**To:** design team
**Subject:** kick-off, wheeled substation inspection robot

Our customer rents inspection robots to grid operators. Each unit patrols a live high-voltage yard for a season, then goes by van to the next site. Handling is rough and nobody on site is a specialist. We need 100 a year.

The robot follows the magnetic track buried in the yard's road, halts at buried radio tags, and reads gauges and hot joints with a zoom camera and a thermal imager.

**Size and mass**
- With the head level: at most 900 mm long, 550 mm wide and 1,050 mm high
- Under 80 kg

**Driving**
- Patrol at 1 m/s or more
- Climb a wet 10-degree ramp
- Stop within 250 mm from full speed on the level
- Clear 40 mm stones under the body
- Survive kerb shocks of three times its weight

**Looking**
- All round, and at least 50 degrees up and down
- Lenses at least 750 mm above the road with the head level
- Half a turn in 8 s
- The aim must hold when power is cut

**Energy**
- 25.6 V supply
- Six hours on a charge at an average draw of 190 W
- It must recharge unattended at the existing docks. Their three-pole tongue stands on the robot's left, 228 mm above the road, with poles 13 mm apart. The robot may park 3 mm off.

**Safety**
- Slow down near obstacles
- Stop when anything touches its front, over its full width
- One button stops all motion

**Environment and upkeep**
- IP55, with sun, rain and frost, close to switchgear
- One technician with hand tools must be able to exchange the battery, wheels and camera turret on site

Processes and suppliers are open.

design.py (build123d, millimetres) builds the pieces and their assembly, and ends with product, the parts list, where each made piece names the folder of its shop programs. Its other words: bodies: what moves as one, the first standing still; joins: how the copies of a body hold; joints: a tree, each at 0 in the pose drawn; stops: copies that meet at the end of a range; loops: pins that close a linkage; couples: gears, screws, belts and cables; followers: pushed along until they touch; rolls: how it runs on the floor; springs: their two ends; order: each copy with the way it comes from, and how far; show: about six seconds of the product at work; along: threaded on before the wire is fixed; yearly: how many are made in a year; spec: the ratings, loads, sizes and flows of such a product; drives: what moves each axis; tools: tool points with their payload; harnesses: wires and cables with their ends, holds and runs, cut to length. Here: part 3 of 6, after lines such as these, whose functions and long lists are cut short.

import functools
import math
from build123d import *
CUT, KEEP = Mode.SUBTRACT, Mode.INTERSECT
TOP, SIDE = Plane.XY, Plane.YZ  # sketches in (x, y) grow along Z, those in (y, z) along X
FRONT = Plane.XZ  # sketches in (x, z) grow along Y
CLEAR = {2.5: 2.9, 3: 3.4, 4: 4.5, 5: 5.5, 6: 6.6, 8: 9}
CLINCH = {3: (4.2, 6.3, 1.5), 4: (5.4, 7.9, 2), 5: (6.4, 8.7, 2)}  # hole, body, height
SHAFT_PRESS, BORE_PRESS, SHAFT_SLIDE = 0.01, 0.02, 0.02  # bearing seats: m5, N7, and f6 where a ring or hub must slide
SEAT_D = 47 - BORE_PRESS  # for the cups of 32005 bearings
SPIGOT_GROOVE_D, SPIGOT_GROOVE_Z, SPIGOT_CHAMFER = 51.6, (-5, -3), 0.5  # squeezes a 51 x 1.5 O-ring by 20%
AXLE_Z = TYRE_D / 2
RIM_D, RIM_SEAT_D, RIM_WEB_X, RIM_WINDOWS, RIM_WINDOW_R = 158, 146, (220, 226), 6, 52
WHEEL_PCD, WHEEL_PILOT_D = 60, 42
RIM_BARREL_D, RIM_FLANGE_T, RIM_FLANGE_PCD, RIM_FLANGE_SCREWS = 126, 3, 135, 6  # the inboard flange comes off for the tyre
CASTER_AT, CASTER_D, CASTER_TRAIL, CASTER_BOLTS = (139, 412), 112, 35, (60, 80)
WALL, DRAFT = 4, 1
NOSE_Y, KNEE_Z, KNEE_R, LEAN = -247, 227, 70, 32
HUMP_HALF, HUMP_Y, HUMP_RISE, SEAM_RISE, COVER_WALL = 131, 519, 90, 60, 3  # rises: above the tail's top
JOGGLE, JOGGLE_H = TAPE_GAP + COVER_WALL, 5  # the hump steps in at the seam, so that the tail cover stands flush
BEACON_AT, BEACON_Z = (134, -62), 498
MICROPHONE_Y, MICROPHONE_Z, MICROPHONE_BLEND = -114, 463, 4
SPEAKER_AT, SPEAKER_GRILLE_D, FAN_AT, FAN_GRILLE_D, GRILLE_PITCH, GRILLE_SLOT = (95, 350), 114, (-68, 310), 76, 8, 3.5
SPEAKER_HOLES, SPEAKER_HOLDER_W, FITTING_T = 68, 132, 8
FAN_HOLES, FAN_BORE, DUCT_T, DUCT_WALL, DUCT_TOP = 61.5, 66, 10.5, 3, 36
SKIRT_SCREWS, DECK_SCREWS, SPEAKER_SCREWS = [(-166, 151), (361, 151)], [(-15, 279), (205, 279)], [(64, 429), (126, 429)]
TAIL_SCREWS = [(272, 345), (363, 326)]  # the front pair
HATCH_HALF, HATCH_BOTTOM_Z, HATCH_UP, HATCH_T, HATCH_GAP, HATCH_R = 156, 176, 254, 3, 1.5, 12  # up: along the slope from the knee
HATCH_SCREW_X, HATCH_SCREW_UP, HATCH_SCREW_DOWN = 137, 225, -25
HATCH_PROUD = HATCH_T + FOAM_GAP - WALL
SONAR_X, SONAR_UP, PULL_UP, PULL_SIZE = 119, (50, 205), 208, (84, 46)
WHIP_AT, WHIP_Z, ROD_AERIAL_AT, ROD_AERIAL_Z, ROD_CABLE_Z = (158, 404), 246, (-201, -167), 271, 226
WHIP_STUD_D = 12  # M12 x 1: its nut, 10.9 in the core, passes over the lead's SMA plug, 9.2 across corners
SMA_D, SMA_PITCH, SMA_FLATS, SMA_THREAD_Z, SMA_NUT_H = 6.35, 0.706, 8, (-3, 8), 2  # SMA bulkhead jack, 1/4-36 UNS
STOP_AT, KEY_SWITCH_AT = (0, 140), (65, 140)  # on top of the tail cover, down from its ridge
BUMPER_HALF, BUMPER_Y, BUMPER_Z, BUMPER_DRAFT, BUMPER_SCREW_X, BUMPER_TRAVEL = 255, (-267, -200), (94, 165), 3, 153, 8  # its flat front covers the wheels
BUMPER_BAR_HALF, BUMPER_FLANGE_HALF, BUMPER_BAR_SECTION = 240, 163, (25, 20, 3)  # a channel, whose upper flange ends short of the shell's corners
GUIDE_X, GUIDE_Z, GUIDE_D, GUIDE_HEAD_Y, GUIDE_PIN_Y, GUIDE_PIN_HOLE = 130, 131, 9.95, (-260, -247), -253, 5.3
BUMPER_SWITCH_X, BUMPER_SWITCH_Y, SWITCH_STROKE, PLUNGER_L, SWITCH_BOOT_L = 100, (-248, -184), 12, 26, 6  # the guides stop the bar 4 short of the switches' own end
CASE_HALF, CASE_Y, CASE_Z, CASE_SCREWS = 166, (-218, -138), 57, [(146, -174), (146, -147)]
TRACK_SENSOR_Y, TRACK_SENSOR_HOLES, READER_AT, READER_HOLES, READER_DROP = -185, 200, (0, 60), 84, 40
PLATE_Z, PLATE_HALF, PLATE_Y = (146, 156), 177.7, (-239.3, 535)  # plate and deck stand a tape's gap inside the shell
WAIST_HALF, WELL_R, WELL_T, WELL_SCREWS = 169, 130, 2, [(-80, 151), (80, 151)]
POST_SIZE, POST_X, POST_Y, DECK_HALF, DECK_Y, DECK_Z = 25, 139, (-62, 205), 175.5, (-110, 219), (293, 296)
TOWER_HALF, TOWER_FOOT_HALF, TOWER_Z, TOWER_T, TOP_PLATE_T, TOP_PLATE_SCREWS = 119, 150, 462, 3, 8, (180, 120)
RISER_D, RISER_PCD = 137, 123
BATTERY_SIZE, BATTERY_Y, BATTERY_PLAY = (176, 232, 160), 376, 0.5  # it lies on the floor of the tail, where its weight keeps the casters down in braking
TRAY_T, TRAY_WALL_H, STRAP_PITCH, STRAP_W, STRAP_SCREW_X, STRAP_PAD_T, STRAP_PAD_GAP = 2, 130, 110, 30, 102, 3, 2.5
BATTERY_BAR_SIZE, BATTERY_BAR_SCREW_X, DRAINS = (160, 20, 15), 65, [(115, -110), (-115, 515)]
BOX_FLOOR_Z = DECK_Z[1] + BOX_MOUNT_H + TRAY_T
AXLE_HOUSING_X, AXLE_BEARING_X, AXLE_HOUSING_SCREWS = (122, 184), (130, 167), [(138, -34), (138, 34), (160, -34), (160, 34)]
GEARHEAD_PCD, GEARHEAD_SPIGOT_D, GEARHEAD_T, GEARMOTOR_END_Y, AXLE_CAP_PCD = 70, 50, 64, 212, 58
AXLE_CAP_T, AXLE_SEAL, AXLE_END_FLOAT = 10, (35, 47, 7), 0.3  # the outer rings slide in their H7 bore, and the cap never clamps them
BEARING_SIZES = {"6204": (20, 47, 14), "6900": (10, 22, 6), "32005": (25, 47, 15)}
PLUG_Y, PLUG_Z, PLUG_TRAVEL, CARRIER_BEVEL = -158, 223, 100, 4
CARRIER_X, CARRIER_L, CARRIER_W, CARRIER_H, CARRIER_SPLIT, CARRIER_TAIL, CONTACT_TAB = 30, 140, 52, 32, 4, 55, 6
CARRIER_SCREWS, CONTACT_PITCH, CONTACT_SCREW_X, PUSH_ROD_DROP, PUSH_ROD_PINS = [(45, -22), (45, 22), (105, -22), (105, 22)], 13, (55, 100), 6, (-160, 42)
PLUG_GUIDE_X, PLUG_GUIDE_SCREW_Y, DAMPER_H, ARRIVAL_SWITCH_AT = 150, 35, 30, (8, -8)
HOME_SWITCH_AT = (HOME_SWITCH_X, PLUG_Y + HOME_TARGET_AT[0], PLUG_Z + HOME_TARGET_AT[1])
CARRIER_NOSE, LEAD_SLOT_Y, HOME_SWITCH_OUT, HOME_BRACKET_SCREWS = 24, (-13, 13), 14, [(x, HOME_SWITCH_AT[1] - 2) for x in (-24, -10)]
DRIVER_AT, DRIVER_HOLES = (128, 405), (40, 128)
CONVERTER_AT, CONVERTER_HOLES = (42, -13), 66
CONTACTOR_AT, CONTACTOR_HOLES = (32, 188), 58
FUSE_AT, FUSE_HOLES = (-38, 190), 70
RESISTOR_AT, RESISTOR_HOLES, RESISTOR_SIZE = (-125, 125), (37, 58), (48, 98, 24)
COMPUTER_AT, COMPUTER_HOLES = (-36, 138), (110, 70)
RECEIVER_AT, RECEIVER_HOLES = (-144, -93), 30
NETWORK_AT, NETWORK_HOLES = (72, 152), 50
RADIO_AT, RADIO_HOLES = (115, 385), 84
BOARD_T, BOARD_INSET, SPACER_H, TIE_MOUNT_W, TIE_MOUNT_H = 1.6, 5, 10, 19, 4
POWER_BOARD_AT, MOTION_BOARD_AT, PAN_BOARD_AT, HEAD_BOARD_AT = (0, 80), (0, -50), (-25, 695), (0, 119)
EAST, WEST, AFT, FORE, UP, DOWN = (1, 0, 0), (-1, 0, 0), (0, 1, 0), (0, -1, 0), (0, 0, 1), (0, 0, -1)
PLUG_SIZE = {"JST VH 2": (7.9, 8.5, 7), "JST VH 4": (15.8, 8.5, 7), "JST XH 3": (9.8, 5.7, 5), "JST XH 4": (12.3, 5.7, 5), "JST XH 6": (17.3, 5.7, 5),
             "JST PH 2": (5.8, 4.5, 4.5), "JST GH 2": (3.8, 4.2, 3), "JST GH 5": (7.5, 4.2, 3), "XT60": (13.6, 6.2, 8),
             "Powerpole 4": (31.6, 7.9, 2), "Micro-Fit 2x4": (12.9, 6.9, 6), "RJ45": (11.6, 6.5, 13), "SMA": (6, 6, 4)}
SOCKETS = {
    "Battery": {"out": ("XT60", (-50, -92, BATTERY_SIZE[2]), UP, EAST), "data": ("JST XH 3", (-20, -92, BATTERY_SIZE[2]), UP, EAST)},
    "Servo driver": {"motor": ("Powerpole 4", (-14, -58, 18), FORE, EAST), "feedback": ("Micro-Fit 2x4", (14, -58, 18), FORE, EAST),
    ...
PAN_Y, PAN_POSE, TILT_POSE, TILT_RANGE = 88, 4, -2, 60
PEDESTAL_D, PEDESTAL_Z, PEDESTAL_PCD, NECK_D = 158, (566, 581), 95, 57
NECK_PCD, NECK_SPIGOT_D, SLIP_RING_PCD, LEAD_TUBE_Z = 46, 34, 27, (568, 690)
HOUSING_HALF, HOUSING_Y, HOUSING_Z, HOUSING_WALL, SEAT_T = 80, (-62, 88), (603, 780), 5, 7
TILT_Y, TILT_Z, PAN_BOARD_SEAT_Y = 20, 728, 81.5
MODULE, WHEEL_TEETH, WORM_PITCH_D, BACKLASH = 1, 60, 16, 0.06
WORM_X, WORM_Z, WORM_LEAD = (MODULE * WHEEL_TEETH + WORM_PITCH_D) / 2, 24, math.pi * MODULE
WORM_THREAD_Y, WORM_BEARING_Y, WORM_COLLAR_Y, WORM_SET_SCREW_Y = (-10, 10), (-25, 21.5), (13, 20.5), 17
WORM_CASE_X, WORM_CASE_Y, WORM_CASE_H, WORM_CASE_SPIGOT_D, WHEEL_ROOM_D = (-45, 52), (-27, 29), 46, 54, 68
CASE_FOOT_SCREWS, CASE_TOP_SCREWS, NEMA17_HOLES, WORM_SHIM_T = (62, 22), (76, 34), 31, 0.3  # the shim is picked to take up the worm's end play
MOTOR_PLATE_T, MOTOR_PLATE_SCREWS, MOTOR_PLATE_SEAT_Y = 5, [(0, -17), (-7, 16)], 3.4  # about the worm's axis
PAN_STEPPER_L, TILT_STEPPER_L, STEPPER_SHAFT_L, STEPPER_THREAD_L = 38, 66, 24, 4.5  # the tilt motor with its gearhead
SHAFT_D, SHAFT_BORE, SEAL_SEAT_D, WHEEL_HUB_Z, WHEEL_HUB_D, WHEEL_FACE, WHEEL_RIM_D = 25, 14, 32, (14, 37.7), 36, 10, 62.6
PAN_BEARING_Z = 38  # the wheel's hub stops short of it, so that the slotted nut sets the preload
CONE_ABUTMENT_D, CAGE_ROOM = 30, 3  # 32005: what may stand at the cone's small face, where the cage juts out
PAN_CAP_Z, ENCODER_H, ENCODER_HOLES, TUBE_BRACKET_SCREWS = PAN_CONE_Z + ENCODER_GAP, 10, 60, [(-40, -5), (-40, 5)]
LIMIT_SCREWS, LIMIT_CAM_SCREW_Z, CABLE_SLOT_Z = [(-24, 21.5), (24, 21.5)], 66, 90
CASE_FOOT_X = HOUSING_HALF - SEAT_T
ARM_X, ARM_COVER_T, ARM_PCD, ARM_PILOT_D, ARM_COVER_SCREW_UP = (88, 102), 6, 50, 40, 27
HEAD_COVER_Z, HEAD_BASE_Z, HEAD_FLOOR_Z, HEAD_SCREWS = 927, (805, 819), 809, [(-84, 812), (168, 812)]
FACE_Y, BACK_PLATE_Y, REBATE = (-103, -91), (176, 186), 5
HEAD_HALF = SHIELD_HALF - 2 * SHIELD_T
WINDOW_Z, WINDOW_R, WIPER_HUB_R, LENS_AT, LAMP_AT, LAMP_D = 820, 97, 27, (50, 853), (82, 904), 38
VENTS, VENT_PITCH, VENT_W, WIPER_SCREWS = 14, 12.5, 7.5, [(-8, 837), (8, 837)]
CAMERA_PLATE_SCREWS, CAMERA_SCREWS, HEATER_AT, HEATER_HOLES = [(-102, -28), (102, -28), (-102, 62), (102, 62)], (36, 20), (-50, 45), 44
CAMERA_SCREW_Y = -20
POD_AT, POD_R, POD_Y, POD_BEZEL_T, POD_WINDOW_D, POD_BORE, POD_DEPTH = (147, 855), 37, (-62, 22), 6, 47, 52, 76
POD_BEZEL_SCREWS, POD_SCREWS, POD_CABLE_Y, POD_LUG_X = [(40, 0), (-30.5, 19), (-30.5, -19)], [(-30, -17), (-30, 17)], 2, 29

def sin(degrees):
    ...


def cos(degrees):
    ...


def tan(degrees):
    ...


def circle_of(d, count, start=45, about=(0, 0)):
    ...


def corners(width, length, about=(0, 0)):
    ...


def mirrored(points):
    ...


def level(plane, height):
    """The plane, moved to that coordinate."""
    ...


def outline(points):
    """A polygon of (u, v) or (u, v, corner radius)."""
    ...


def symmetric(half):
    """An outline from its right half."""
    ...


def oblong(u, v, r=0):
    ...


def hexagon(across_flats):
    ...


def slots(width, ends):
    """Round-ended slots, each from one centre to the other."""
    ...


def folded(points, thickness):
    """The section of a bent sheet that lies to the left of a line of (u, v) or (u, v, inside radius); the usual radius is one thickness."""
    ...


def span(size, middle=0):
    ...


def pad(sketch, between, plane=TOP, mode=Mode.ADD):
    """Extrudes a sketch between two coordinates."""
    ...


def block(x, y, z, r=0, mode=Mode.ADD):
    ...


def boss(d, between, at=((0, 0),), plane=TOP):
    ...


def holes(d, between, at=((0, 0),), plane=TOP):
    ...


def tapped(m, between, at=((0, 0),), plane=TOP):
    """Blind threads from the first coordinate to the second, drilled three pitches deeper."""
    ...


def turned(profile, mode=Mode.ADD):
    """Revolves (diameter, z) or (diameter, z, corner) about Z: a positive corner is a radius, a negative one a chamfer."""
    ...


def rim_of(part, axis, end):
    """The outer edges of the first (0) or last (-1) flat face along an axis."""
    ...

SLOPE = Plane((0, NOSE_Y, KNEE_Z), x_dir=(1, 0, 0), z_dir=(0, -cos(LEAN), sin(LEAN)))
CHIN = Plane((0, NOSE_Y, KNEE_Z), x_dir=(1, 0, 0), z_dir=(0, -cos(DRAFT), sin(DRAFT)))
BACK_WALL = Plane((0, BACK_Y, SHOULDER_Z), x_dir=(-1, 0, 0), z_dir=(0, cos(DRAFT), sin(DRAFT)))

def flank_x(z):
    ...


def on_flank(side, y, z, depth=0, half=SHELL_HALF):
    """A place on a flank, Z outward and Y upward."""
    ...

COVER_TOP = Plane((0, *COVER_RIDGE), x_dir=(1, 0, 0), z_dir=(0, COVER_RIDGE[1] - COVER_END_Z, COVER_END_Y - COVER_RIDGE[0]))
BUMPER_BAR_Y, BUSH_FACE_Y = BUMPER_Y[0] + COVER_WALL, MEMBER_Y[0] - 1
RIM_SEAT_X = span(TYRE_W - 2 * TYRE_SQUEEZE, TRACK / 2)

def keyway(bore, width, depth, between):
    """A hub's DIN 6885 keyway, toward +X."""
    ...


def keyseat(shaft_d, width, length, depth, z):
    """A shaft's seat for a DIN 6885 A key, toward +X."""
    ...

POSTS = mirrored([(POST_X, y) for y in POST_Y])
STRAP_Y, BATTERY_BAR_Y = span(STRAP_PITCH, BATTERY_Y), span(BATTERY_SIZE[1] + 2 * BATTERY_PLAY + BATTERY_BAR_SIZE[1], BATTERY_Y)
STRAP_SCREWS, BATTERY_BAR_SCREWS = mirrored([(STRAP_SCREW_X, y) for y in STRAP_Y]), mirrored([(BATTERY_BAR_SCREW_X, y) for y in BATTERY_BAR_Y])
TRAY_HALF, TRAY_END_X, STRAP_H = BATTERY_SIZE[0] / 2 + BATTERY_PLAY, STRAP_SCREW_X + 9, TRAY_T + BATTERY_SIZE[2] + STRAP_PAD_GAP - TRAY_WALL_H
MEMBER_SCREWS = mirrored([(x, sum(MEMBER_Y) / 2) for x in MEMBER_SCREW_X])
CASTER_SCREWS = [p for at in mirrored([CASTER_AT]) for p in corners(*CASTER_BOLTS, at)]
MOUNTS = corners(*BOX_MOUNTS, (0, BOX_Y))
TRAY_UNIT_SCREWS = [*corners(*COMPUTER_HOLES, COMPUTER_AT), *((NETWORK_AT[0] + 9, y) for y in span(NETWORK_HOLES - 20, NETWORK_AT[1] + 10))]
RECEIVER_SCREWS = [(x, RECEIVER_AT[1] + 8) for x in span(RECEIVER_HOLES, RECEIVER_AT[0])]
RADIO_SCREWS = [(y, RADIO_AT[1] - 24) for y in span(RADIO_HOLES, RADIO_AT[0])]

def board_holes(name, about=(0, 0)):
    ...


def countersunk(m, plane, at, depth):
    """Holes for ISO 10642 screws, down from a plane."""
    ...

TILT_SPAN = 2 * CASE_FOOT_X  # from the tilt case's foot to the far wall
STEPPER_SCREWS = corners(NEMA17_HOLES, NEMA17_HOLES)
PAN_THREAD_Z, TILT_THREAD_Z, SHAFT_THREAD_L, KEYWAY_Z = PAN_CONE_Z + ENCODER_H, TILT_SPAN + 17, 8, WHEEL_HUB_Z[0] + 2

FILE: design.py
def spigot_groove():
    start, end = SPIGOT_GROOVE_Z
    turned([(SPIGOT_GROOVE_D, start), (WORM_CASE_SPIGOT_D, start), (WORM_CASE_SPIGOT_D, end), (SPIGOT_GROOVE_D, end)], CUT)


def make_worm_case():
    (left, right), (near, far) = WORM_CASE_X, WORM_CASE_Y
    room, plate_screws = (17, WORM_CASE_H), [(WORM_X - u, WORM_Z + v) for u, v in MOTOR_PLATE_SCREWS]
    with BuildPart() as part:
        pad(outline([(left, near, 5), (right, near, 5), (right, 8, 10), (right + 6, 18, 5), (right + 6, far, 1), (left, far, 5)]), (0, WORM_CASE_H))
        boss(WORM_CASE_SPIGOT_D - 0.1, (-SEAT_T, 0))
        chamfer(rim_of(part, Axis.Z, 0), SPIGOT_CHAMFER)
        holes(WHEEL_ROOM_D, room)
        block(span(38), (0, far), room, mode=CUT)
        block(span(46), (near, 0), room, mode=CUT)
        turned([(0, -SEAT_T), (SEAT_D + 1.2, -SEAT_T), (SEAT_D, 0.6 - SEAT_T), (SEAT_D, 14), (41, 14), (41, 17), (0, 17)], CUT)  # 32 x 47 x 6 seal and 32005 bearing
        holes(22, (WORM_BEARING_Y[0] - WORM_SHIM_T, far), [(WORM_X, WORM_Z)], FRONT)  # H7: two 6900 bearings slide in, and the motor plate holds them
        spigot_groove()
        holes(18, WORM_CASE_Y, [(WORM_X, WORM_Z)], FRONT)
        holes(CLEAR[4], WORM_CASE_Y, plate_screws, FRONT)
        holes(7.5, (near, MOTOR_PLATE_SEAT_Y), plate_screws, FRONT)
        tapped(4, (0, 7), corners(*CASE_FOOT_SCREWS))
        tapped(4, (WORM_CASE_H, WORM_CASE_H - 12), corners(*CASE_TOP_SCREWS))
    return part.part


def make_motor_plate():
    """Is screwed to a NEMA 17 face; its spigot bears on the outer ring of the worm's bearing. Z runs from the motor to the case."""
    with BuildPart() as part:
        block(span(40), span(42), (0, MOTOR_PLATE_T), 3)
        boss(21.97, (MOTOR_PLATE_T, MOTOR_PLATE_T + WORM_CASE_Y[1] - WORM_BEARING_Y[1] - BEARING_SIZES["6900"][2]))
        holes(18.5, (0, 10))
        holes(22, (0, 2.5))  # H7, for the NEMA 17 pilot
        countersunk(3, TOP.offset(MOTOR_PLATE_T), STEPPER_SCREWS, MOTOR_PLATE_T)
        holes(4, (0, MOTOR_PLATE_T), [(u, -v) for u, v in MOTOR_PLATE_SCREWS])
    return part.part


def thread_half(r):
    """Half the thickness of the worm's thread at a radius."""
    return WORM_LEAD / 4 - (r - WORM_PITCH_D / 2) * tan(20)


def make_worm():
    (start, end), (near, far), (collar, shoulder) = WORM_THREAD_Y, WORM_BEARING_Y, WORM_COLLAR_Y
    tip, root, journal = WORM_PITCH_D / 2 + MODULE, WORM_PITCH_D / 2 - 1.25 * MODULE, 10 + SHAFT_PRESS
    with BuildPart() as turn:
        gap = Plane.XZ * outline([(r, side * (WORM_LEAD / 2 - thread_half(r))) for r, side in ((root, -1), (tip + 0.3, -1), (tip + 0.3, 1), (root, 1))])
        sweep(gap, Edge.make_helix(WORM_LEAD, WORM_LEAD, WORM_PITCH_D / 2), is_frenet=True)
    with BuildPart() as part:
        turned([(0, near), (journal, near, -0.4), (journal, near + 6), (13, near + 6), (13, start), (2 * tip, start), (2 * tip, end), (13, end), (13, collar), (16, collar),
                (16, shoulder), (13, shoulder), (13, far), (journal, far), (journal, far + 6, -0.4), (5, far + 6, -0.3), (5, end - 1), (0, end - 1)])
        for k in range(-4, 4):
            add(Pos(0, 0, k * WORM_LEAD) * turn.part, mode=CUT)
        holes(4, (0, 10), [(0, WORM_SET_SCREW_Y)], SIDE)
    return part.part


def tooth_gap(z):
    """The section, `z` off the wheel's middle, that the worm's thread sweeps out as it rolls through the mesh."""
    pitch, reach = MODULE * WHEEL_TEETH / 2, WORM_PITCH_D / 2 + 1.25 * MODULE

    def flank(r, side):
        swept = []
        for angle in (k / 4 for k in range(-100, 101)):
            x = WORM_X - r * cos(angle)
            if math.hypot(x, z) <= reach:
                advance = r * sin(angle) - WORM_LEAD * math.atan2(z, x) / math.tau - side * (thread_half(math.hypot(x, z)) + BACKLASH / 2)
                swept.append(side * (angle - math.degrees(advance / pitch)))
        return (r * cos(max(swept)), side * r * sin(max(swept)), WORM_Z + z)

    root = WORM_X - math.sqrt(reach ** 2 - z ** 2) + 0.05
    near, far = ([flank(root + up * MODULE, side) for up in (0, 1.2, 2.4)] for side in (-1, 1))
    return Face(Wire([Edge.make_three_point_arc(*near), Edge.make_line(near[2], far[2]), Edge.make_three_point_arc(*far[::-1]), Edge.make_line(far[0], near[0])]))


def make_worm_wheel():
    """Its throat wraps the worm, so that the flanks touch along lines: about 150 MPa under the head's 7.5 N m."""
    (start, end), (low, high) = WHEEL_HUB_Z, span(WHEEL_FACE, WORM_Z)
    with BuildPart() as gap:
        loft([tooth_gap(k * (WHEEL_FACE + 0.4) / 4) for k in range(-2, 3)])
    with BuildPart() as part:
        turned([(SHAFT_D, start, -0.8), (CONE_ABUTMENT_D, start), (CONE_ABUTMENT_D, start + CAGE_ROOM), (WHEEL_HUB_D, start + CAGE_ROOM),
                (WHEEL_HUB_D, low), (WHEEL_RIM_D, low), (WHEEL_RIM_D, high), (WHEEL_HUB_D, high),
                (WHEEL_HUB_D, end - CAGE_ROOM), (CONE_ABUTMENT_D, end - CAGE_ROOM), (CONE_ABUTMENT_D, end), (SHAFT_D, end, -0.4)])
        with Locations((0, 0, WORM_Z)):
            Torus(WORM_X, WORM_PITCH_D / 2 - MODULE, mode=CUT)
        add([Rot(0, 0, 360 * (k + 0.5) / WHEEL_TEETH) * gap.part for k in range(WHEEL_TEETH)], mode=CUT)
        keyway(SHAFT_D, 6, 2.6, WHEEL_HUB_Z)
    return part.part


def make_pan_cap():
    with BuildPart() as part:
        turned([(41, PAN_BEARING_Z - 2.5), (WHEEL_ROOM_D - 0.06, PAN_BEARING_Z - 2.5, -0.5), (WHEEL_ROOM_D - 0.06, WORM_CASE_H), (92, WORM_CASE_H), (92, PAN_CAP_Z, -0.5),
                (SEAT_D, PAN_CAP_Z, -0.5), (SEAT_D, PAN_BEARING_Z), (41, PAN_BEARING_Z)])  # seat of a 32005
        holes(CLEAR[4], (WORM_CASE_H, PAN_CAP_Z), corners(*CASE_TOP_SCREWS))
        holes(3, (WORM_CASE_H, PAN_CAP_Z), TUBE_BRACKET_SCREWS)
        tapped(3, (PAN_CAP_Z, PAN_CAP_Z - 7), [(0, y) for y in span(ENCODER_HOLES)])
    return part.part


def make_bearing_cup():
    with BuildPart() as part:
        turned([(41, 17), (41, 14), (SEAT_D, 14), (SEAT_D, -SEAT_T, -0.5),  # 32 x 47 x 6 seal and 32005 bearing
                (WORM_CASE_SPIGOT_D - 0.1, -SEAT_T, -SPIGOT_CHAMFER), (WORM_CASE_SPIGOT_D - 0.1, 0), (75, 0), (75, 17, -0.5)])
        spigot_groove()
        block(span(80), span(WORM_CASE_SPIGOT_D), (-SEAT_T, 17), mode=KEEP)
        tapped(4, (0, 7), corners(*CASE_FOOT_SCREWS))
        tapped(3, (17, 10), [(x, 0) for x in span(ENCODER_HOLES)])
    return part.part


def shaft_seat(thread):
    """A hollow shaft's ground seat as (diameter, from, to): it slides through the cones, which the slotted nut clamps."""
    return (SHAFT_D - SHAFT_SLIDE, -1, thread - 3)


def shaft_end(start):
    """A hollow shaft from the seal's lead-in on: the seat, and the M25 x 1.5 end with its relief."""
    (seat, first, last), end = shaft_seat(start), start + SHAFT_THREAD_L
    return [(SEAL_SEAT_D, first, -1), (seat, first), (seat, last, -0.5), (22.6, last), (22.6, start), (SHAFT_D, start), (SHAFT_D, end, -1), (SHAFT_BORE, end, -0.5)]


def open_keyway(thread):
    """Width, length, depth and middle of a keyway that runs out at the shaft's end: it slides onto the key in the worm wheel."""
    end = thread + SHAFT_THREAD_L + 4
    return (6, end - KEYWAY_Z, 3.5, (KEYWAY_Z + end) / 2)


def make_pan_shaft():
    foot = HOUSING_Z[0] + SEAT_T
    bottom, seat = (z - foot for z in PEDESTAL_Z)
    with BuildPart() as part:
        turned([(SHAFT_BORE, bottom, -0.5), (NECK_SPIGOT_D - 0.06, bottom, -0.5), (NECK_SPIGOT_D - 0.06, seat), (NECK_D, seat), (NECK_D, -SEAT_T - 2, -1),
                (SEAL_SEAT_D, -SEAT_T - 2), *shaft_end(PAN_THREAD_Z)])
        keyseat(SHAFT_D, *open_keyway(PAN_THREAD_Z))
        tapped(5, (seat, seat + 12), circle_of(NECK_PCD, 4))
        tapped(3, (bottom, bottom + 7), circle_of(SLIP_RING_PCD, 3, 0))
    return part.part


def make_tilt_shaft():
    face = CASE_FOOT_X - ARM_X[0]
    with BuildPart() as part:
        turned([(SHAFT_BORE, face - 2.5, -2), (ARM_PILOT_D - 0.1, face - 2.5, -0.5), (ARM_PILOT_D - 0.1, face), (58, face), (58, face + 7, -0.5), (SEAL_SEAT_D, face + 7),
                *shaft_end(TILT_THREAD_Z)])
        keyseat(SHAFT_D, *open_keyway(TILT_THREAD_Z))
        pad(slots(10, [[(0, z) for z in span(16, CABLE_SLOT_Z)]]), (-SHAFT_D, 0), SIDE, CUT)
        holes(4, (face, face + 7), circle_of(ARM_PCD, 4))
    return part.part


def make_tilt_hub():
    with BuildPart() as part:
        turned([(SHAFT_D, 0, -0.4), (SEAL_SEAT_D, 0), (SEAL_SEAT_D, 7), (58, 7, -0.5), (58, 14), (ARM_PILOT_D - 0.1, 14), (ARM_PILOT_D - 0.1, 16, -0.5), (SHAFT_D, 16, -0.4)])
        keyway(SHAFT_D, 6, 2.6, (0, 16))
        holes(4, (7, 14), circle_of(ARM_PCD, 4))
    return part.part


def make_limit_plate():
    with BuildPart() as part:
        block(span(2 * -WORM_CASE_X[0]), WORM_CASE_Y, (0, 3), 5)
        holes(41, (0, 3))
        holes(CLEAR[4], (0, 3), corners(*CASE_TOP_SCREWS))
        holes(3, (0, 3), LIMIT_SCREWS)
    return part.part


LIMIT_VANE_Z = (WORM_CASE_H + 11.5, WORM_CASE_H + 14.5)


def make_limit_cam():
    start, end = WHEEL_HUB_Z[1], LIMIT_CAM_SCREW_Z + 5
    with BuildPart() as part:
        boss(38, (start, end))
        pad(symmetric([(15, 10), (6, 27.5, 2)]), LIMIT_VANE_Z)
        holes(SHAFT_D, (start, end))
        holes(5, (-20, 0), [(0, LIMIT_CAM_SCREW_Z)], SIDE)
    return part.part


def make_lead_tube():
    with BuildPart() as part:
        boss(10, LEAD_TUBE_Z)
        holes(8, LEAD_TUBE_Z)
        block(span(12), span(3), (LEAD_TUBE_Z[1] - 5, LEAD_TUBE_Z[1]), mode=CUT)
    return part.part


def make_tube_bracket():
    top = LEAD_TUBE_Z[1] - HOUSING_Z[0] - SEAT_T - PAN_CAP_Z - 4
    with BuildPart() as part:
        pad(folded([(-46, 0), (-28, 0), (-28, top), (10, top)], 1.5), span(18), FRONT)
        holes(CLEAR[3], (0, 2), TUBE_BRACKET_SCREWS)
        holes(10.4, (top, top + 2))
        for side in (-1, 1):
            block(span(2.6), (side * 4.1, side * 6), (top, top + 1.5))  # tongues that turn the tube
    return part.part


def make_stepper(length):
    with BuildPart() as part:
        block(span(42), span(42), (-length, 0))
        chamfer(part.edges().filter_by(Axis.Z), 4)
        boss(21.97, (0, 2))  # NEMA 17: pilot 22 x 2, four M3 on a square of 31
        holes(5.1, (-34, 2))
        holes(3, (-STEPPER_THREAD_L, 0), STEPPER_SCREWS)
    return part.part


def make_stepper_shaft():
    with BuildPart() as part:
        boss(5, (-34, STEPPER_SHAFT_L))
        block((2, 3), span(6), (9, STEPPER_SHAFT_L), mode=CUT)
    return part.part


def make_encoder():
    with BuildPart() as part:
        boss(52, (0, ENCODER_H - 1))
        pad(slots(8, [[(0, y) for y in span(ENCODER_HOLES)]]), (0, 3))
        holes(32.2, (0, ENCODER_H))
        holes(CLEAR[3], (0, 3), [(0, y) for y in span(ENCODER_HOLES)])
    return part.part


def make_limit_sensor():
    with BuildPart() as part:
        block(span(8), (-22, 5), (0, 7.5), 1)
        holes(3.2, (0, 8))
    return part.part


def make_slip_ring():
    with BuildPart() as part:
        turned([(0, -30), (20, -30), (20, -3), (34, -3), (34, 0), (8.1, 0), (8.1, -4.95), (12.1, -4.95), (12.1, -24), (0, -24)])
        holes(CLEAR[3], (-3, 0), circle_of(SLIP_RING_PCD, 3, 0))
    return part.part


# ---------------------------------------------------------------- bought fittings; Z points out of the face that they sit on
def make_round(profile):
    with BuildPart() as part:
        turned(profile)
    return part.part


def make_ring(bore, outside, length):
    return make_round([(bore, 0), (outside, 0), (outside, length), (bore, length)])

def make_sonar():
    """Its head is angled by the hatch's lean and looks level: the lower pair see what stands 100 high from 0.65 m outward."""
    aim = Plane((0, 0, 11.5), x_dir=(1, 0, 0), z_dir=(0, -sin(LEAN), cos(LEAN)))
    with BuildPart() as part:
        boss(27, (0, 22))
        split(bisect_by=aim, keep=Keep.BOTTOM)
        fillet(part.faces().sort_by(Axis.Z)[-1].edges(), 2)
        holes(16, (-1.5, 2), plane=aim)
        boss(18, (-24, 0))
    return part.part


def make_bumper_switch():
    (nose, tail), bottom = BUMPER_SWITCH_Y, BUMPER_BAR_Y + BUMPER_BAR_SECTION[2] + PLUNGER_L + SWITCH_STROKE
    return make_round([(6.1, nose), (12, nose), (12, tail), (8, tail), (5, tail + SWITCH_BOOT_L), (0, tail + SWITCH_BOOT_L), (0, bottom), (6.1, bottom)])


def make_proximity_switch():
    return make_round([(0, -30), (8, -30), (8, 0, -0.5), (0, 0)])


def make_microphone():
    return make_round([(0, -34), (20, -34), (20, 0), (28, 0), (28, 3, 2), (0, 3)])


def make_beacon_base():
    return make_round([(0, -26), (22, -26), (22, 0), (40, 0), (40, 0.6), (54, 0.6), (54, 8), (0, 8)])


def make_beacon_dome():
    return make_round([(0, 8), (52, 8), (52, 33, 24), (0, 33)])


def make_rod_aerial():
    """It screws onto its jack, and its skirt covers the jack's nut."""
    skirt, end = SMA_NUT_H + 0.5, SMA_THREAD_Z[1]
    return make_round([(0, end), (SMA_D, end), (SMA_D, skirt), (10, skirt), (10, 0), (13, 0), (13, 36), (8, 74), (6, 76), (6, 140), (7.5, 141), (7.5, 148, 2), (0, 148)])


def make_aerial_jack():  # goes in from inside, so that its lead passes neither hole nor nut
    shoulder = SMA_THREAD_Z[0]
    with BuildPart() as part:
        boss(SMA_D, SMA_THREAD_Z)
        pad(hexagon(SMA_FLATS + 1.5), (shoulder - 2, shoulder))
        boss(4, (-9, shoulder))
    return part.part


def make_whip_base():
    return make_round([(0, -22), (WHIP_STUD_D, -22), (WHIP_STUD_D, 0), (20, 0), (20, 20), (18, 21), (18, 25), (20, 26), (20, 48), (0, 48)])


def make_whip():
    coil = lambda z: [(3, z), (7, z + 2), (7, z + 14), (3, z + 16)]
    return make_round([(0, 48), (19, 48), (17, 64), (8, 80), (3, 82), *coil(95), *coil(166), (3, 222), (5, 223), (5, 230, 2), (0, 230)])


def make_stop_button():
    return make_round([(0, -38), (21, -38), (21, -14), (22, -14), (22, 0), (30, 0), (30, 6), (20, 6), (20, 10), (40, 10), (40, 19, 7), (0, 19)])


def make_key_switch():
    with BuildPart() as part:
        turned([(0, -38), (21, -38), (21, -14), (22, -14), (22, 0), (29, 0), (27, 8, 2), (0, 8)])
        block(span(2), span(10), (3, 8), mode=CUT)
    return part.part


def make_speaker():
    with BuildPart() as part:
        block(span(82), span(82), (0, 3), 8)
        turned([(0, 3), (76, 3), (44, 18), (44, 32), (0, 32)])
        turned([(0, 0), (70, 0), (24, 13), (0, 9)], CUT)
        holes(4, (0, 3), corners(SPEAKER_HOLES, SPEAKER_HOLES))
    return part.part


def make_fan():
    with BuildPart() as part:
        block(span(70), span(70), (0, 15), 5)
        holes(66, (0, 15))
        boss(28, (0, 15))
        pad(slots(3, [((0, 0), p) for p in circle_of(66, 7)]), (3, 12))
        holes(4.3, (0, 15), corners(FAN_HOLES, FAN_HOLES))
    return part.part


def make_head_lamp():
    return make_round([(0, -32), (30, -32), (30, -3), (LAMP_D, -3), (LAMP_D, 0), (26, 0), (24, -1), (12, 0.8, 15), (0, 0.8)])


def make_pod_lamp():
    return make_round([(0, -40), (50, -40), (50, -3), (55.8, -3), (55.8, 0), (45, 0), (16, -16), (9, -16), (9, -9, 4), (0, -9)])


def make_thermal_imager():
    with BuildPart() as part:
        turned([(0, -20), (40, -20), (40, -3), (55.8, -3), (55.8, 0), (32, 0), (30, -2), (0, -2)])
        pad(slots(6, [((22, 0), (POD_LUG_X, 0))]), (-3, 0))
        block(span(35), span(35), (-44, -20), 3)
    return part.part


# ---------------------------------------------------------------- bought electrical units
UNIT_THREADS = {  # tapped holes in the face that a unit stands on: size, places
    "Computer": (4, corners(*COMPUTER_HOLES)), "Network switch": (4, [(x - NETWORK_AT[0], y - NETWORK_AT[1]) for x, y in TRAY_UNIT_SCREWS[4:]]),
    "Wireless bridge": (4, [(RADIO_AT[0] - y, z - RADIO_AT[1]) for y, z in RADIO_SCREWS]),
    "Remote receiver": (4, [(x - RECEIVER_AT[0], y - RECEIVER_AT[1]) for x, y in RECEIVER_SCREWS]),
    "Track sensor": (4, mirrored([(TRACK_SENSOR_HOLES / 2, 0)])), "Zoom camera": (3, corners(*CAMERA_SCREWS)), "Illuminator": (3, corners(*CAMERA_SCREWS))}
FUSE_STUDS, FUSE_H, CONTACTOR_STUDS, CONTACTOR_H = [(0, -15), (0, 15)], 20, [(-11, 0), (11, 0)], 54


def unit_faces(name):
    """Cuts a unit's sockets and tapped holes."""
    for plug, at, out, row in SOCKETS.get(name, {}).values():
        width, height, depth = PLUG_SIZE[plug]
        pad(oblong(span(width + 0.4), span(height + 0.4)), (0, -depth), Plane(at, x_dir=row, z_dir=out), CUT)
    if name in UNIT_THREADS:
        holes(UNIT_THREADS[name][0], (0, 8), UNIT_THREADS[name][1])


def make_box_unit(name, width, length, height):
    with BuildPart() as part:
        block(span(width), span(length), (0, height), 3)
        unit_faces(name)
    return part.part


def make_battery():
    width, length, height = BATTERY_SIZE
    with BuildPart() as part:
        block(span(width), span(length), (0, height))
        fillet(part.edges(), 5)
        pad(folded([(-55, height), (-55, height + 24, 10), (55, height + 24, 10), (55, height)], 8), span(20), FRONT)  # handle
        unit_faces("Battery")
    return part.part


def make_servo_driver():
    with BuildPart() as part:
        block(span(72), span(116), (0, 34), 2)
        block(span(72), span(DRIVER_HOLES[1] + 10), (0, 3), 3)
        for x in (-30, -24, -18, 18, 24, 30):
            block(span(3, x), span(100), (29, 34), mode=CUT)
        holes(CLEAR[4], (0, 3), corners(*DRIVER_HOLES))
        unit_faces("Servo driver")
    return part.part


def make_converter():
    with BuildPart() as part:
        block(span(54), span(42), (0, 22), 2)
        block(span(CONVERTER_HOLES + 10), span(16), (0, 3), 4)
        holes(CLEAR[4], (0, 3), mirrored([(CONVERTER_HOLES / 2, 0)]))
        unit_faces("Converter")
    return part.part


def make_contactor():
    with BuildPart() as part:
        block(span(44), span(44), (0, CONTACTOR_H), 14)
        block(span(18), span(CONTACTOR_HOLES + 10), (0, 3), 5)
        boss(5, (CONTACTOR_H, CONTACTOR_H + 9), CONTACTOR_STUDS)
        holes(CLEAR[4], (0, 3), [(0, y) for y in span(CONTACTOR_HOLES)])
        unit_faces("Contactor")
    return part.part


def make_fuse_holder():
    with BuildPart() as part:
        block(span(24), span(54), (0, FUSE_H), 4)
        block(span(16), span(FUSE_HOLES + 10), (0, 3), 5)
        block(span(12), span(14), (FUSE_H, FUSE_H + 7), 1)
        boss(5, (FUSE_H, FUSE_H + 9), FUSE_STUDS)
        holes(CLEAR[4], (0, 3), [(0, y) for y in span(FUSE_HOLES)])
    return part.part


def make_brake_resistor():
    width, length, height = RESISTOR_SIZE
    with BuildPart() as part:
        block(span(width), span(length), (0, 3), 2)
        block(span(27), span(length), (0, height))
        for x in (-8, 0, 8):
            block(span(3, x), span(length), (height - 3, height), mode=CUT)
        holes(CLEAR[4], (0, 3), corners(*RESISTOR_HOLES))
    return part.part


def make_computer():
    with BuildPart() as part:
        block(span(140), span(110), (0, 56), 3)
        for k in range(-8, 9):
            block(span(4.5, 8 * k), span(110), (45, 56), mode=CUT)
        unit_faces("Computer")
    return part.part


def make_tag_reader():
    with BuildPart() as part:
        block(span(READER_HOLES + 14), span(READER_HOLES + 14), (-4, 0), 6)
        block(span(72), span(READER_HOLES + 14), (-26, 0), 6)
        holes(CLEAR[4], (-4, 0), corners(READER_HOLES, READER_HOLES))
    return part.part


def lens_barrel(d, length):
    at = [(0, LENS_AT[1] - HEAD_BASE_Z[1] - 3)]
    front = FACE_Y[1] - 4 - CAMERA_SCREW_Y
    boss(d, (front, front + length), at, FRONT)
    holes(d - 8, (front, front + 3), at, FRONT)


def make_zoom_camera():
    with BuildPart() as part:
        block(span(54), (-50, 56), (0, 62), 3)
        lens_barrel(50, 30)
        unit_faces("Zoom camera")
    return part.part


def make_illuminator():
    with BuildPart() as part:
        block(span(50), (-30, 18), (0, 56), 3)
        lens_barrel(48, 50)
        unit_faces("Illuminator")
    return part.part


def make_heater():
    with BuildPart() as part:
        block(span(32), span(24), (0, 32), 2)
        block(span(HEATER_HOLES + 8), span(10), (0, 3), 3)
        holes(27, (-12, -6), [(0, 16)], FRONT)
        holes(CLEAR[3], (0, 3), mirrored([(HEATER_HOLES / 2, 0)]))
    return part.part


def make_wiper_motor():
    back = FACE_Y[1]
    with BuildPart() as part:
        boss(20, (back, back + 44), [(0, WINDOW_Z)], FRONT)
        pad(oblong(span(24), (WINDOW_Z, WIPER_SCREWS[0][1] + 4), 3), (back, back + 3), FRONT)
        holes(CLEAR[3], (back, back + 3), WIPER_SCREWS, FRONT)
        holes(6.1, (back, back + 10), [(0, WINDOW_Z)], FRONT)
    return part.part


def make_wiper_shaft():
    with BuildPart() as part:
        boss(6, (-29, 6))
        block((2.5, 4), span(6), (-2, 6), mode=CUT)
    return part.part


# ---------------------------------------------------------------- standard parts
CAP, BUTTON, FLAT, HEX, TAPPING = "ISO4762", "ISO7380", "ISO10642", "ISO4017", "TAPPING"
SCREW_KINDS = {CAP: "Cap screw M", BUTTON: "Button screw M", FLAT: "Countersunk screw M", HEX: "Hexagon bolt M", TAPPING: "Tapping screw "}


def make_screw(kind, d, length):
    tip = min(0.12 * d, 0.6)
    shank = [(0, -length), (d, -length, -tip)]
    with BuildPart() as part:
        if kind == CAP:
            head, key = {3: (5.5, 2.5), 4: (7, 3), 5: (8.5, 4), 6: (10, 5), 8: (13, 6)}[d]
            turned([*shank, (d, 0), (head, 0), (head, d, -0.09 * d), (0, d)])
            pad(hexagon(key), (0.45 * d, d), mode=CUT)
        elif kind == BUTTON:
            turned([*shank, (d, 0), (1.9 * d, 0), (1.9 * d, 0.08 * d), (1.5 * d, 0.42 * d, 0.5 * d), (0.8 * d, 0.55 * d), (0, 0.55 * d)])
            pad(hexagon(0.62 * d), (0.22 * d, d), mode=CUT)
        elif kind == HEX:
            turned([*shank, (d, 0), (0, 0)])
            pad(hexagon(1.5 * d + 1), (0, 0.66 * d))
        elif kind == FLAT:
            turned([*shank, (d, -0.62 * d), (2.24 * d, 0), (0, 0)])
            pad(hexagon(0.62 * d), (-0.44 * d, 0), mode=CUT)
        else:
            turned([(0, -length), (0.2 * d, -length), (d, 0.8 * d - length), (d, 0), (1.9 * d, 0), (1.9 * d, 0.83 * d, 0.35 * d), (0, 0.83 * d)])
            pad(slots(0.2 * d, [((-0.4 * d, 0), (0.4 * d, 0)), ((0, -0.4 * d), (0, 0.4 * d))]), (0.4 * d, d), mode=CUT)
    return part.part


def make_set_screw(d, length):
    with BuildPart() as part:
        turned([(0, -length), (d, -length, -0.12 * d), (d, 0), (0, 0)])
        pad(hexagon(d / 2), (-0.4 * length, 0), mode=CUT)
    return part.part


def make_nut(d, across_flats, height, insert=0):
    with BuildPart() as part:
        pad(hexagon(across_flats), (0, height))
        turned([(d, 0), (across_flats * 1.16, 0, -across_flats * 0.07), (across_flats * 1.16, height, -across_flats * 0.07), (d, height)], KEEP)
        if insert:
            turned([(d, height), (0.94 * across_flats, height), (0.94 * across_flats, height + insert, 1.7), (d, height + insert)])
    return part.part


def make_slotted_nut():
    with BuildPart() as part:
        turned([(SHAFT_D, 0), (32, 0), (38, 1.7), (38, 7), (SHAFT_D, 7)])
        for k in range(4):
            pad(Rot(0, 0, 90 * k) * oblong((17, 20), span(5)), (0, 7), mode=CUT)
    return part.part


def make_spring_pin(d, length):
    """As fitted; free, it is 0.4 larger."""
    with BuildPart() as part:
        turned([(0.6 * d, 0), (d + 0.04, 0, -0.5), (d + 0.04, length, -0.5), (0.6 * d, length)])
        block(span(0.4), (0, d), (0, length), mode=CUT)
    return part.part


def make_o_ring(bore, cord):
    with BuildPart() as part:
        Torus((bore + cord) / 2, cord / 2)
    return part.part


def make_e_clip():
    with BuildPart() as part:
        boss(16, (0, 1))
        holes(8, (0, 1))
        pad(symmetric([(3.3, 0), (3.3, -3), (5, -8)]), (0, 1), mode=CUT)
    return part.part


def make_clinch_nut(m):
    hole, body, height = CLINCH[m]
    return make_round([(m, -0.9), (hole, -0.9), (hole, 0), (body, 0), (body, height), (m, height)])


def make_rivet_nut(head):
    return make_round([(5, -10), (7, -10), (7, 0), (10, 0), (10, head), (5, head)])


def make_drain_plug():
    """Water leaves by the cross hole in its head, behind a sintered filter."""
    with BuildPart() as part:
        pad(hexagon(17), (0, 6))
        boss(12, (-9, 0))
        holes(6, (-9, 4.5))
        holes(2.5, span(20), [(0, 3)], FRONT)
    return part.part


def make_spacer(m, across_flats, length, stud=0):
    with BuildPart() as part:
        pad(hexagon(across_flats), (0, length))
        holes(m, (max(length - 10, 2) if stud else 0, length))
        if stud:
            boss(m, (-stud, 0))
    return part.part


def make_damper(d, height, m, stud):
    return make_round([(0, -stud), (m, -stud), (m, 0), (d, 0), (d, height), (m, height), (m, height - m - 3), (0, height - m - 3)])


def make_cable_bush(bore, hole, length):
    flange = hole + 0.4 * (hole - bore)
    return make_round([(bore, -length, 0.4), (hole - 0.1, -length), (hole - 0.1, 0), (flange, 0), (flange, 1.5), (bore, 1.5, 1)])


def make_tie_mount():
    with BuildPart() as part:
        block(span(TIE_MOUNT_W), span(TIE_MOUNT_W), (0, 1.5), 2)
        block(span(8), span(6), (0, TIE_MOUNT_H))
        block(span(4.5), span(6), (1.5, 3), mode=CUT)
    return part.part


def make_key(width, length):
    with BuildPart() as part:
        pad(slots(width, [[(0, z) for z in span(length - width)]]), (0, width), SIDE)
    return part.part


def make_bearing_rings(name):
    bore, outside, width = BEARING_SIZES[name]
    split_d = round(bore + 0.32 * (outside - bore), 1)
    race = lambda d: [(d + up, width / 2 + along) for up, along in ((0, -1.2), (2, -0.7), (2, 0.7), (0, 1.2))] if name.startswith("6") else []
    inner = make_round([(bore, 0), (split_d, 0), *race(split_d), (split_d, width), (bore, width)])
    return inner, make_round([(split_d + 0.1, 0.3), (split_d + 4, 0.3), (split_d + 4, 0), (outside, 0), (outside, width), (split_d + 4, width), (split_d + 4, width - 0.3),
                              (split_d + 0.1, width - 0.3), *race(split_d + 0.1)[::-1]])


def make_lip_seal(bore, outside, width):
    """The jacket and the lip have their free sizes."""
    return make_round([(bore + 1, 0), (outside + 0.2, 0), (outside + 0.2, width), (outside - 3, width), (outside - 3, 1.5), (bore + 4, 1.5), (bore + 3, width - 1),
                       (bore + 1, width - 1), (bore - 0.6, width - 2), (bore - 0.6, width - 3)])


# ---------------------------------------------------------------- places
def frame(origin, x, z):
    return Plane(origin, x_dir=x, z_dir=z).location


def lift(z):
    return Pos(0, 0, z)


def seats(at, height, way=1, plane=TOP, on=(Pos(),)):
    """Places on a face, with Z toward the rising (1) or falling (-1) coordinate, in each of the frames `on`."""
    turn = OVER if (way < 0) != (plane is FRONT) else Pos()
    return [place * level(plane, height).location * Pos(*p) * turn for place in on for p in at]


OVER, ABOUT = Rot(180, 0, 0), Rot(0, 0, 180)
SIDES = (1, -1)  # left, right
AXLES = [frame((0, 0, AXLE_Z), (0, side, 0), (side, 0, 0)) for side in SIDES]
GEARMOTORS = [frame((0, 0, AXLE_Z), AFT, (side, 0, 0)) for side in SIDES]
CASTERS = [Pos(side * CASTER_AT[0], CASTER_AT[1]) for side in SIDES]
CASTER_HUB = Pos(0, CASTER_TRAIL, CASTER_D / 2)
GUIDES = seats(mirrored([(GUIDE_X, GUIDE_Z)]), 0, 1, FRONT)
GUIDE_PINS = seats(mirrored([(GUIDE_X, GUIDE_PIN_Y)]), GUIDE_Z)
BUMPER_SCREWS = seats(mirrored([(BUMPER_SCREW_X, GUIDE_Z)]), BUMPER_Y[0], -1, FRONT)
BUMPER_SWITCHES = seats(mirrored([(BUMPER_SWITCH_X, GUIDE_Z)]), 0, 1, FRONT)
PUSH_ROD = Pos(0, PLUG_Y, PLUG_Z - PUSH_ROD_DROP)
CARRIER = Pos(CARRIER_X, PLUG_Y, PLUG_Z)
PROXIMITY = [*seats(mirrored([ARRIVAL_SWITCH_AT]), CARRIER_L - 1, 1, SIDE, [CARRIER]), frame(HOME_SWITCH_AT, AFT, EAST)]
PROXIMITY_NUTS = [*(place * lift(1 - CARRIER_NOSE) * OVER for place in PROXIMITY[:2]), PROXIMITY[2] * lift(-HOME_SWITCH_OUT)]
SONARS = seats(mirrored([(SONAR_X, up) for up in SONAR_UP]), HATCH_PROUD, 1, SLOPE)
SPEAKER, FAN = on_flank(-1, *SPEAKER_AT, WALL), on_flank(1, *FAN_AT, WALL)
WHIPS = [Pos(side * WHIP_AT[0], WHIP_AT[1], WHIP_Z) for side in SIDES]
ROD_AERIAL, BEACON = Pos(*ROD_AERIAL_AT, ROD_AERIAL_Z), Pos(*BEACON_AT, BEACON_Z)
MICROPHONE = frame((0, MICROPHONE_Y, MICROPHONE_Z), EAST, FORE)
STOP_BUTTON, KEY_SWITCH = seats([STOP_AT, KEY_SWITCH_AT], 0, 1, COVER_TOP)
RIVET_NUTS = [on_flank(side, *p, half=HUMP_HALF) for side in SIDES for p in TAIL_SCREWS]
HATCH_SCREWS = seats(mirrored([(HATCH_SCREW_X, HATCH_SCREW_UP)]), HATCH_PROUD, 1, SLOPE) + seats(mirrored([(HATCH_SCREW_X, HATCH_SCREW_DOWN)]), HATCH_PROUD, 1, CHIN)
CLINCH_M5 = [*seats(mirrored(CASE_SCREWS), PLATE_Z[0] - TRAY_T, -1), *(place for side in SIDES for place in seats(DECK_SCREWS, side * (DECK_HALF - 3), -side, SIDE)),
             *(place * lift(-COVER_WALL - BUMPER_BAR_SECTION[2]) * OVER for place in BUMPER_SCREWS), *seats(STRAP_SCREWS, PLATE_Z[1] + TRAY_WALL_H - TRAY_T, -1)]
SHELL_PADS = [place for at, half in ((SKIRT_SCREWS, PLATE_HALF), (DECK_SCREWS, DECK_HALF)) for side in SIDES for place in seats(at, side * half, side, SIDE)]
STRAPS = [Pos(0, y, PLATE_Z[1] + TRAY_WALL_H) for y in STRAP_Y]

NECK = Pos(0, PAN_Y)
PEDESTAL_NUTS = seats(circle_of(PEDESTAL_PCD, 4), PEDESTAL_Z[1], on=[NECK])  # a spanner reaches them under the housing, so that the pan-tilt comes off whole
PAN = NECK * Rot(0, 0, PAN_POSE)
HEAD = PAN * Pos(0, TILT_Y, TILT_Z) * Rot(-TILT_POSE, 0, 0) * Pos(0, -TILT_Y, -TILT_Z)
PAN_CASE, TILT_CASE = CASES = [PAN * frame((0, 0, HOUSING_Z[0] + SEAT_T), AFT, UP), PAN * frame((CASE_FOOT_X, TILT_Y, TILT_Z), AFT, WEST)]
WHEEL_TURNS = (-PAN_POSE, TILT_POSE)  # of each worm wheel in its case
PAN_SHAFT, TILT_SHAFT = SHAFTS = [case * Rot(0, 0, turn) for case, turn in zip(CASES, WHEEL_TURNS)]
WORM_AXES = [case * frame((WORM_X, 0, WORM_Z), WEST, AFT) for case in CASES]
WORMS = [axis * Rot(0, 0, -WHEEL_TEETH * turn) for axis, turn in zip(WORM_AXES, WHEEL_TURNS)]
MOTOR_FACE = lift(WORM_CASE_Y[1] + MOTOR_PLATE_T) * OVER
CUP = TILT_CASE * lift(TILT_SPAN) * OVER
TAPER_BEARINGS = [PAN_CASE * lift(-1), PAN_CASE * lift(PAN_BEARING_Z), TILT_CASE * lift(-1), CUP * lift(-1)]
ENCODERS = [PAN_CASE * lift(PAN_CAP_Z), CUP * lift(17) * Rot(0, 0, 90)]
LIMIT_SENSORS = seats(LIMIT_SCREWS, WORM_CASE_H + 3, on=[TILT_CASE])
SLIP_RING = NECK * frame((0, 0, PEDESTAL_Z[0]), AFT, UP)
ARMS = [HEAD * frame((side * ARM_X[0], TILT_Y, TILT_Z), (0, side, 0), (side, 0, 0)) for side in SIDES]
PODS = [HEAD * frame((side * POD_AT[0], POD_Y[0], POD_AT[1]), (side, 0, 0), FORE) for side in SIDES]
LAMPS = [HEAD * frame((side * LAMP_AT[0], FACE_Y[0], LAMP_AT[1]), EAST, FORE) for side in SIDES]
WIPER = HEAD * frame((0, FACE_Y[0], WINDOW_Z), EAST, FORE)
CAMERA_Z = HEAD_BASE_Z[1] + 3
UNIT_AT = {
    "Battery-1": Pos(0, BATTERY_Y, PLATE_Z[1] + TRAY_T), "Contactor-1": Pos(*CONTACTOR_AT, PLATE_Z[1]) * ABOUT, "Fuse holder-1": Pos(*FUSE_AT, PLATE_Z[1]) * ABOUT,
    "Servo driver-1": Pos(*DRIVER_AT, PLATE_Z[1]), "Servo driver-2": Pos(-DRIVER_AT[0], DRIVER_AT[1], PLATE_Z[1]), "Brake resistor-1": Pos(*RESISTOR_AT, PLATE_Z[1]),
    "Converter 12 V-1": Pos(*CONVERTER_AT, PLATE_Z[1]) * ABOUT, "Converter 5 V-1": Pos(-CONVERTER_AT[0], CONVERTER_AT[1], PLATE_Z[1]) * ABOUT,
    "Computer-1": Pos(*COMPUTER_AT, BOX_FLOOR_Z), "Network switch-1": Pos(*NETWORK_AT, BOX_FLOOR_Z), "Remote receiver-1": Pos(*RECEIVER_AT, DECK_Z[1]),
    "Wireless bridge-1": frame((TOWER_HALF, *RADIO_AT), FORE, WEST), "Track sensor-1": Pos(0, TRACK_SENSOR_Y, CASE_Z + TRAY_T),
    "Tag reader-1": Pos(*READER_AT, PLATE_Z[0] - READER_DROP),
    "Zoom camera-1": HEAD * Pos(LENS_AT[0], CAMERA_SCREW_Y, CAMERA_Z), "Illuminator-1": HEAD * Pos(-LENS_AT[0], CAMERA_SCREW_Y, CAMERA_Z),
    "Heater-1": HEAD * Pos(*HEATER_AT, CAMERA_Z),
    "Power board-1": Pos(*POWER_BOARD_AT, PLATE_Z[1] + SPACER_H) * ABOUT, "Motion board-1": Pos(*MOTION_BOARD_AT, BOX_FLOOR_Z + SPACER_H),
    "Pan-tilt board-1": PAN * frame((PAN_BOARD_AT[0], PAN_BOARD_SEAT_Y - SPACER_H, PAN_BOARD_AT[1]), EAST, FORE), "Head board-1": HEAD * Pos(*HEAD_BOARD_AT, HEAD_BASE_Z[1])}

POST_FACE, LOOP_Z = POST_SIZE / 2, PLUG_Z + CARRIER_H / 2 + 3
TIE_MOUNTS = {  # what each is stuck to, and its place with X along the loom
    "floor axle": ("Base plate-1", frame((149, 0, PLATE_Z[1]), AFT, UP)), "floor left": ("Base plate-1", frame((105, 45, PLATE_Z[1]), WEST, UP)),
    "floor front": ("Base plate-1", frame((-100, -130, PLATE_Z[1]), AFT, UP)),
    "belly left": ("Base plate-1", frame((10, -155, PLATE_Z[0]), EAST, DOWN)), "belly front": ("Base plate-1", frame((-55, -120, PLATE_Z[0]), AFT, DOWN)),
    "belly rear": ("Base plate-1", frame((-45, -42, PLATE_Z[0]), AFT, DOWN)),
    "loop": ("Deck post-2", frame((POST_X, POST_Y[0] - POST_FACE, LOOP_Z), EAST, FORE)),
    "front post side": ("Deck post-2", frame((POST_X + POST_FACE, POST_Y[0], 190), AFT, EAST)),
    **{f"{loom} post {k}": (f"Deck post-{5 - k}", frame((side * (POST_X - POST_FACE), POST_Y[1], z), AFT, (-side, 0, 0)))
       for k, side in enumerate(SIDES, 1) for loom, z in (("drive", 225), ("control", 255))},
    **{f"{loom} tray {k}": ("Battery tray-1", frame((side * (TRAY_HALF + TRAY_T), y, z), AFT, (side, 0, 0)))
       for k, side in enumerate(SIDES, 1) for loom, y, z in (("drive", 320, 225), ("control", 350, 255))},
    "deck left": ("Deck-1", frame((72, DECK_Y[0] + TIE_MOUNT_W / 2, DECK_Z[0]), AFT, DOWN)), "tray": ("Electronics tray-1", frame((30, 50, BOX_FLOOR_Z), AFT, UP)),
    "deck middle": ("Deck-1", frame((30, DECK_Y[0] + 11, DECK_Z[0]), AFT, DOWN)),
    **{f"deck {loom}": ("Deck-1", frame((x, DECK_Y[1] - TIE_MOUNT_W / 2, DECK_Z[0]), AFT, DOWN))  # flush with the cut edge, round which these leads rise
       for loom, x in (("battery", -75), ("gauge", -15))},
    "deck stern": ("Deck-1", frame((75, DECK_Y[1] - 14, DECK_Z[0]), AFT, DOWN)),
    **{f"{loom} riser": ("Electronics tray-1", frame((*at, BOX_FLOOR_Z - TRAY_T), AFT, DOWN)) for loom, at in (("link", (0, 5)), ("gauge", (-40, 110)), ("stern", (45, 110)))},
    "deck corner": ("Deck-1", frame((-140, DECK_Y[0] + 11, DECK_Z[0]), AFT, DOWN)), "deck right": ("Deck-1", frame((-72, DECK_Y[0] + TIE_MOUNT_W / 2, DECK_Z[0]), AFT, DOWN)),
    "tower": ("Tower-1", frame((0, PAN_Y - 64, TOWER_Z - TOWER_T), AFT, DOWN)),
    **{f"hump {hand}": ("Shell-1", on_flank(side, 295, 300, WALL, HUMP_HALF + JOGGLE) * OVER) for hand, side in zip(("left", "right"), SIDES)},
    "back wall": ("Shell-1", BACK_WALL.location * Rot(0, 180, 0) * Pos(30, 125, WALL)),
    **{f"hatch {hand}": ("Hatch-1", SLOPE.location * Pos(side * 60, sum(SONAR_UP) / 2, HATCH_PROUD - HATCH_T) * OVER) for hand, side in zip(("left", "right"), SIDES)},
    **{f"hood {hand}": ("Head cover-1", HEAD * frame((side * HEAD_HALF, 55, POD_AT[1] + 10), AFT, (-side, 0, 0))) for hand, side in zip(("left", "right"), SIDES)},
    "face": ("Face plate-1", HEAD * frame((0, FACE_Y[1], 880), UP, AFT)), "optics": ("Camera plate-1", HEAD * frame((0, 25, CAMERA_Z), AFT, UP))}


def on_board(name, height, way=1):
    return seats(board_holes(name), height, way, on=[UNIT_AT[name + "-1"]])


def on_flanks(at):
    return [frame((side * flank_x(z - 5), y, z), AFT, (side, 0, 0)) for side in SIDES for y, z in at]


# Screws and plain nuts on metal threads are set with medium threadlocker, which also seals them; those through ASA have a dry nylon patch instead.
SCREWS = {  # what they hold: standard, size, length, places
    "axle caps": (CAP, 4, 20, seats(circle_of(AXLE_CAP_PCD, 4), AXLE_HOUSING_X[1] + AXLE_CAP_T, on=AXLES)),
    "gearmotors": (CAP, 5, 75, seats(circle_of(GEARHEAD_PCD, 4), AXLE_HOUSING_X[0] - GEARHEAD_T, -1, on=AXLES)),
    "axle housings": (CAP, 6, 20, seats(mirrored(AXLE_HOUSING_SCREWS), PLATE_Z[1])),
    "rim flanges": (BUTTON, 4, 12, seats(circle_of(RIM_FLANGE_PCD, RIM_FLANGE_SCREWS), RIM_SEAT_X[0] - RIM_FLANGE_T, -1, on=AXLES)),
    "wheels": (BUTTON, 6, 16, seats(circle_of(WHEEL_PCD, 4), RIM_WEB_X[1], on=AXLES)),
    "casters": (HEX, 8, 12, seats(CASTER_SCREWS, PLATE_Z[0] - 4, -1)),
    "cross member": (CAP, 6, 20, seats(MEMBER_SCREWS, PLATE_Z[1])),
    "sensor case": (CAP, 5, 16, seats(mirrored(CASE_SCREWS), PLATE_Z[1])),
    "track sensor": (BUTTON, 4, 8, seats(UNIT_THREADS["Track sensor"][1], -TRAY_T, -1, on=[UNIT_AT["Track sensor-1"]])),
    "tag reader": (CAP, 4, 10, seats(corners(READER_HOLES, READER_HOLES), -4, -1, on=[UNIT_AT["Tag reader-1"]])),
    "wheel wells": (BUTTON, 4, 10, [place for side in SIDES for place in seats(WELL_SCREWS, side * (WAIST_HALF + WELL_T), side, SIDE)]),

    "posts": (CAP, 8, 25, seats(POSTS, PLATE_Z[0], -1)),
    "tower": (CAP, 8, 20, seats(POSTS, DECK_Z[1] + TOWER_T)),
    "top plate": (CAP, 6, 10, seats(corners(*TOP_PLATE_SCREWS), TOWER_Z - TOWER_T, -1, on=[NECK])),
    "riser": (CAP, 6, 25, seats(circle_of(RISER_PCD, 4), TOWER_Z - TOWER_T, -1, on=[NECK])),
    "straps": (BUTTON, 5, 12, seats(STRAP_SCREWS, PLATE_Z[1] + TRAY_WALL_H + TRAY_T)),
    "battery bars": (CAP, 6, 25, seats(BATTERY_BAR_SCREWS, PLATE_Z[1] + TRAY_T + BATTERY_BAR_SIZE[2])),
    "tray": (BUTTON, 4, 8, seats(MOUNTS, BOX_FLOOR_Z)),
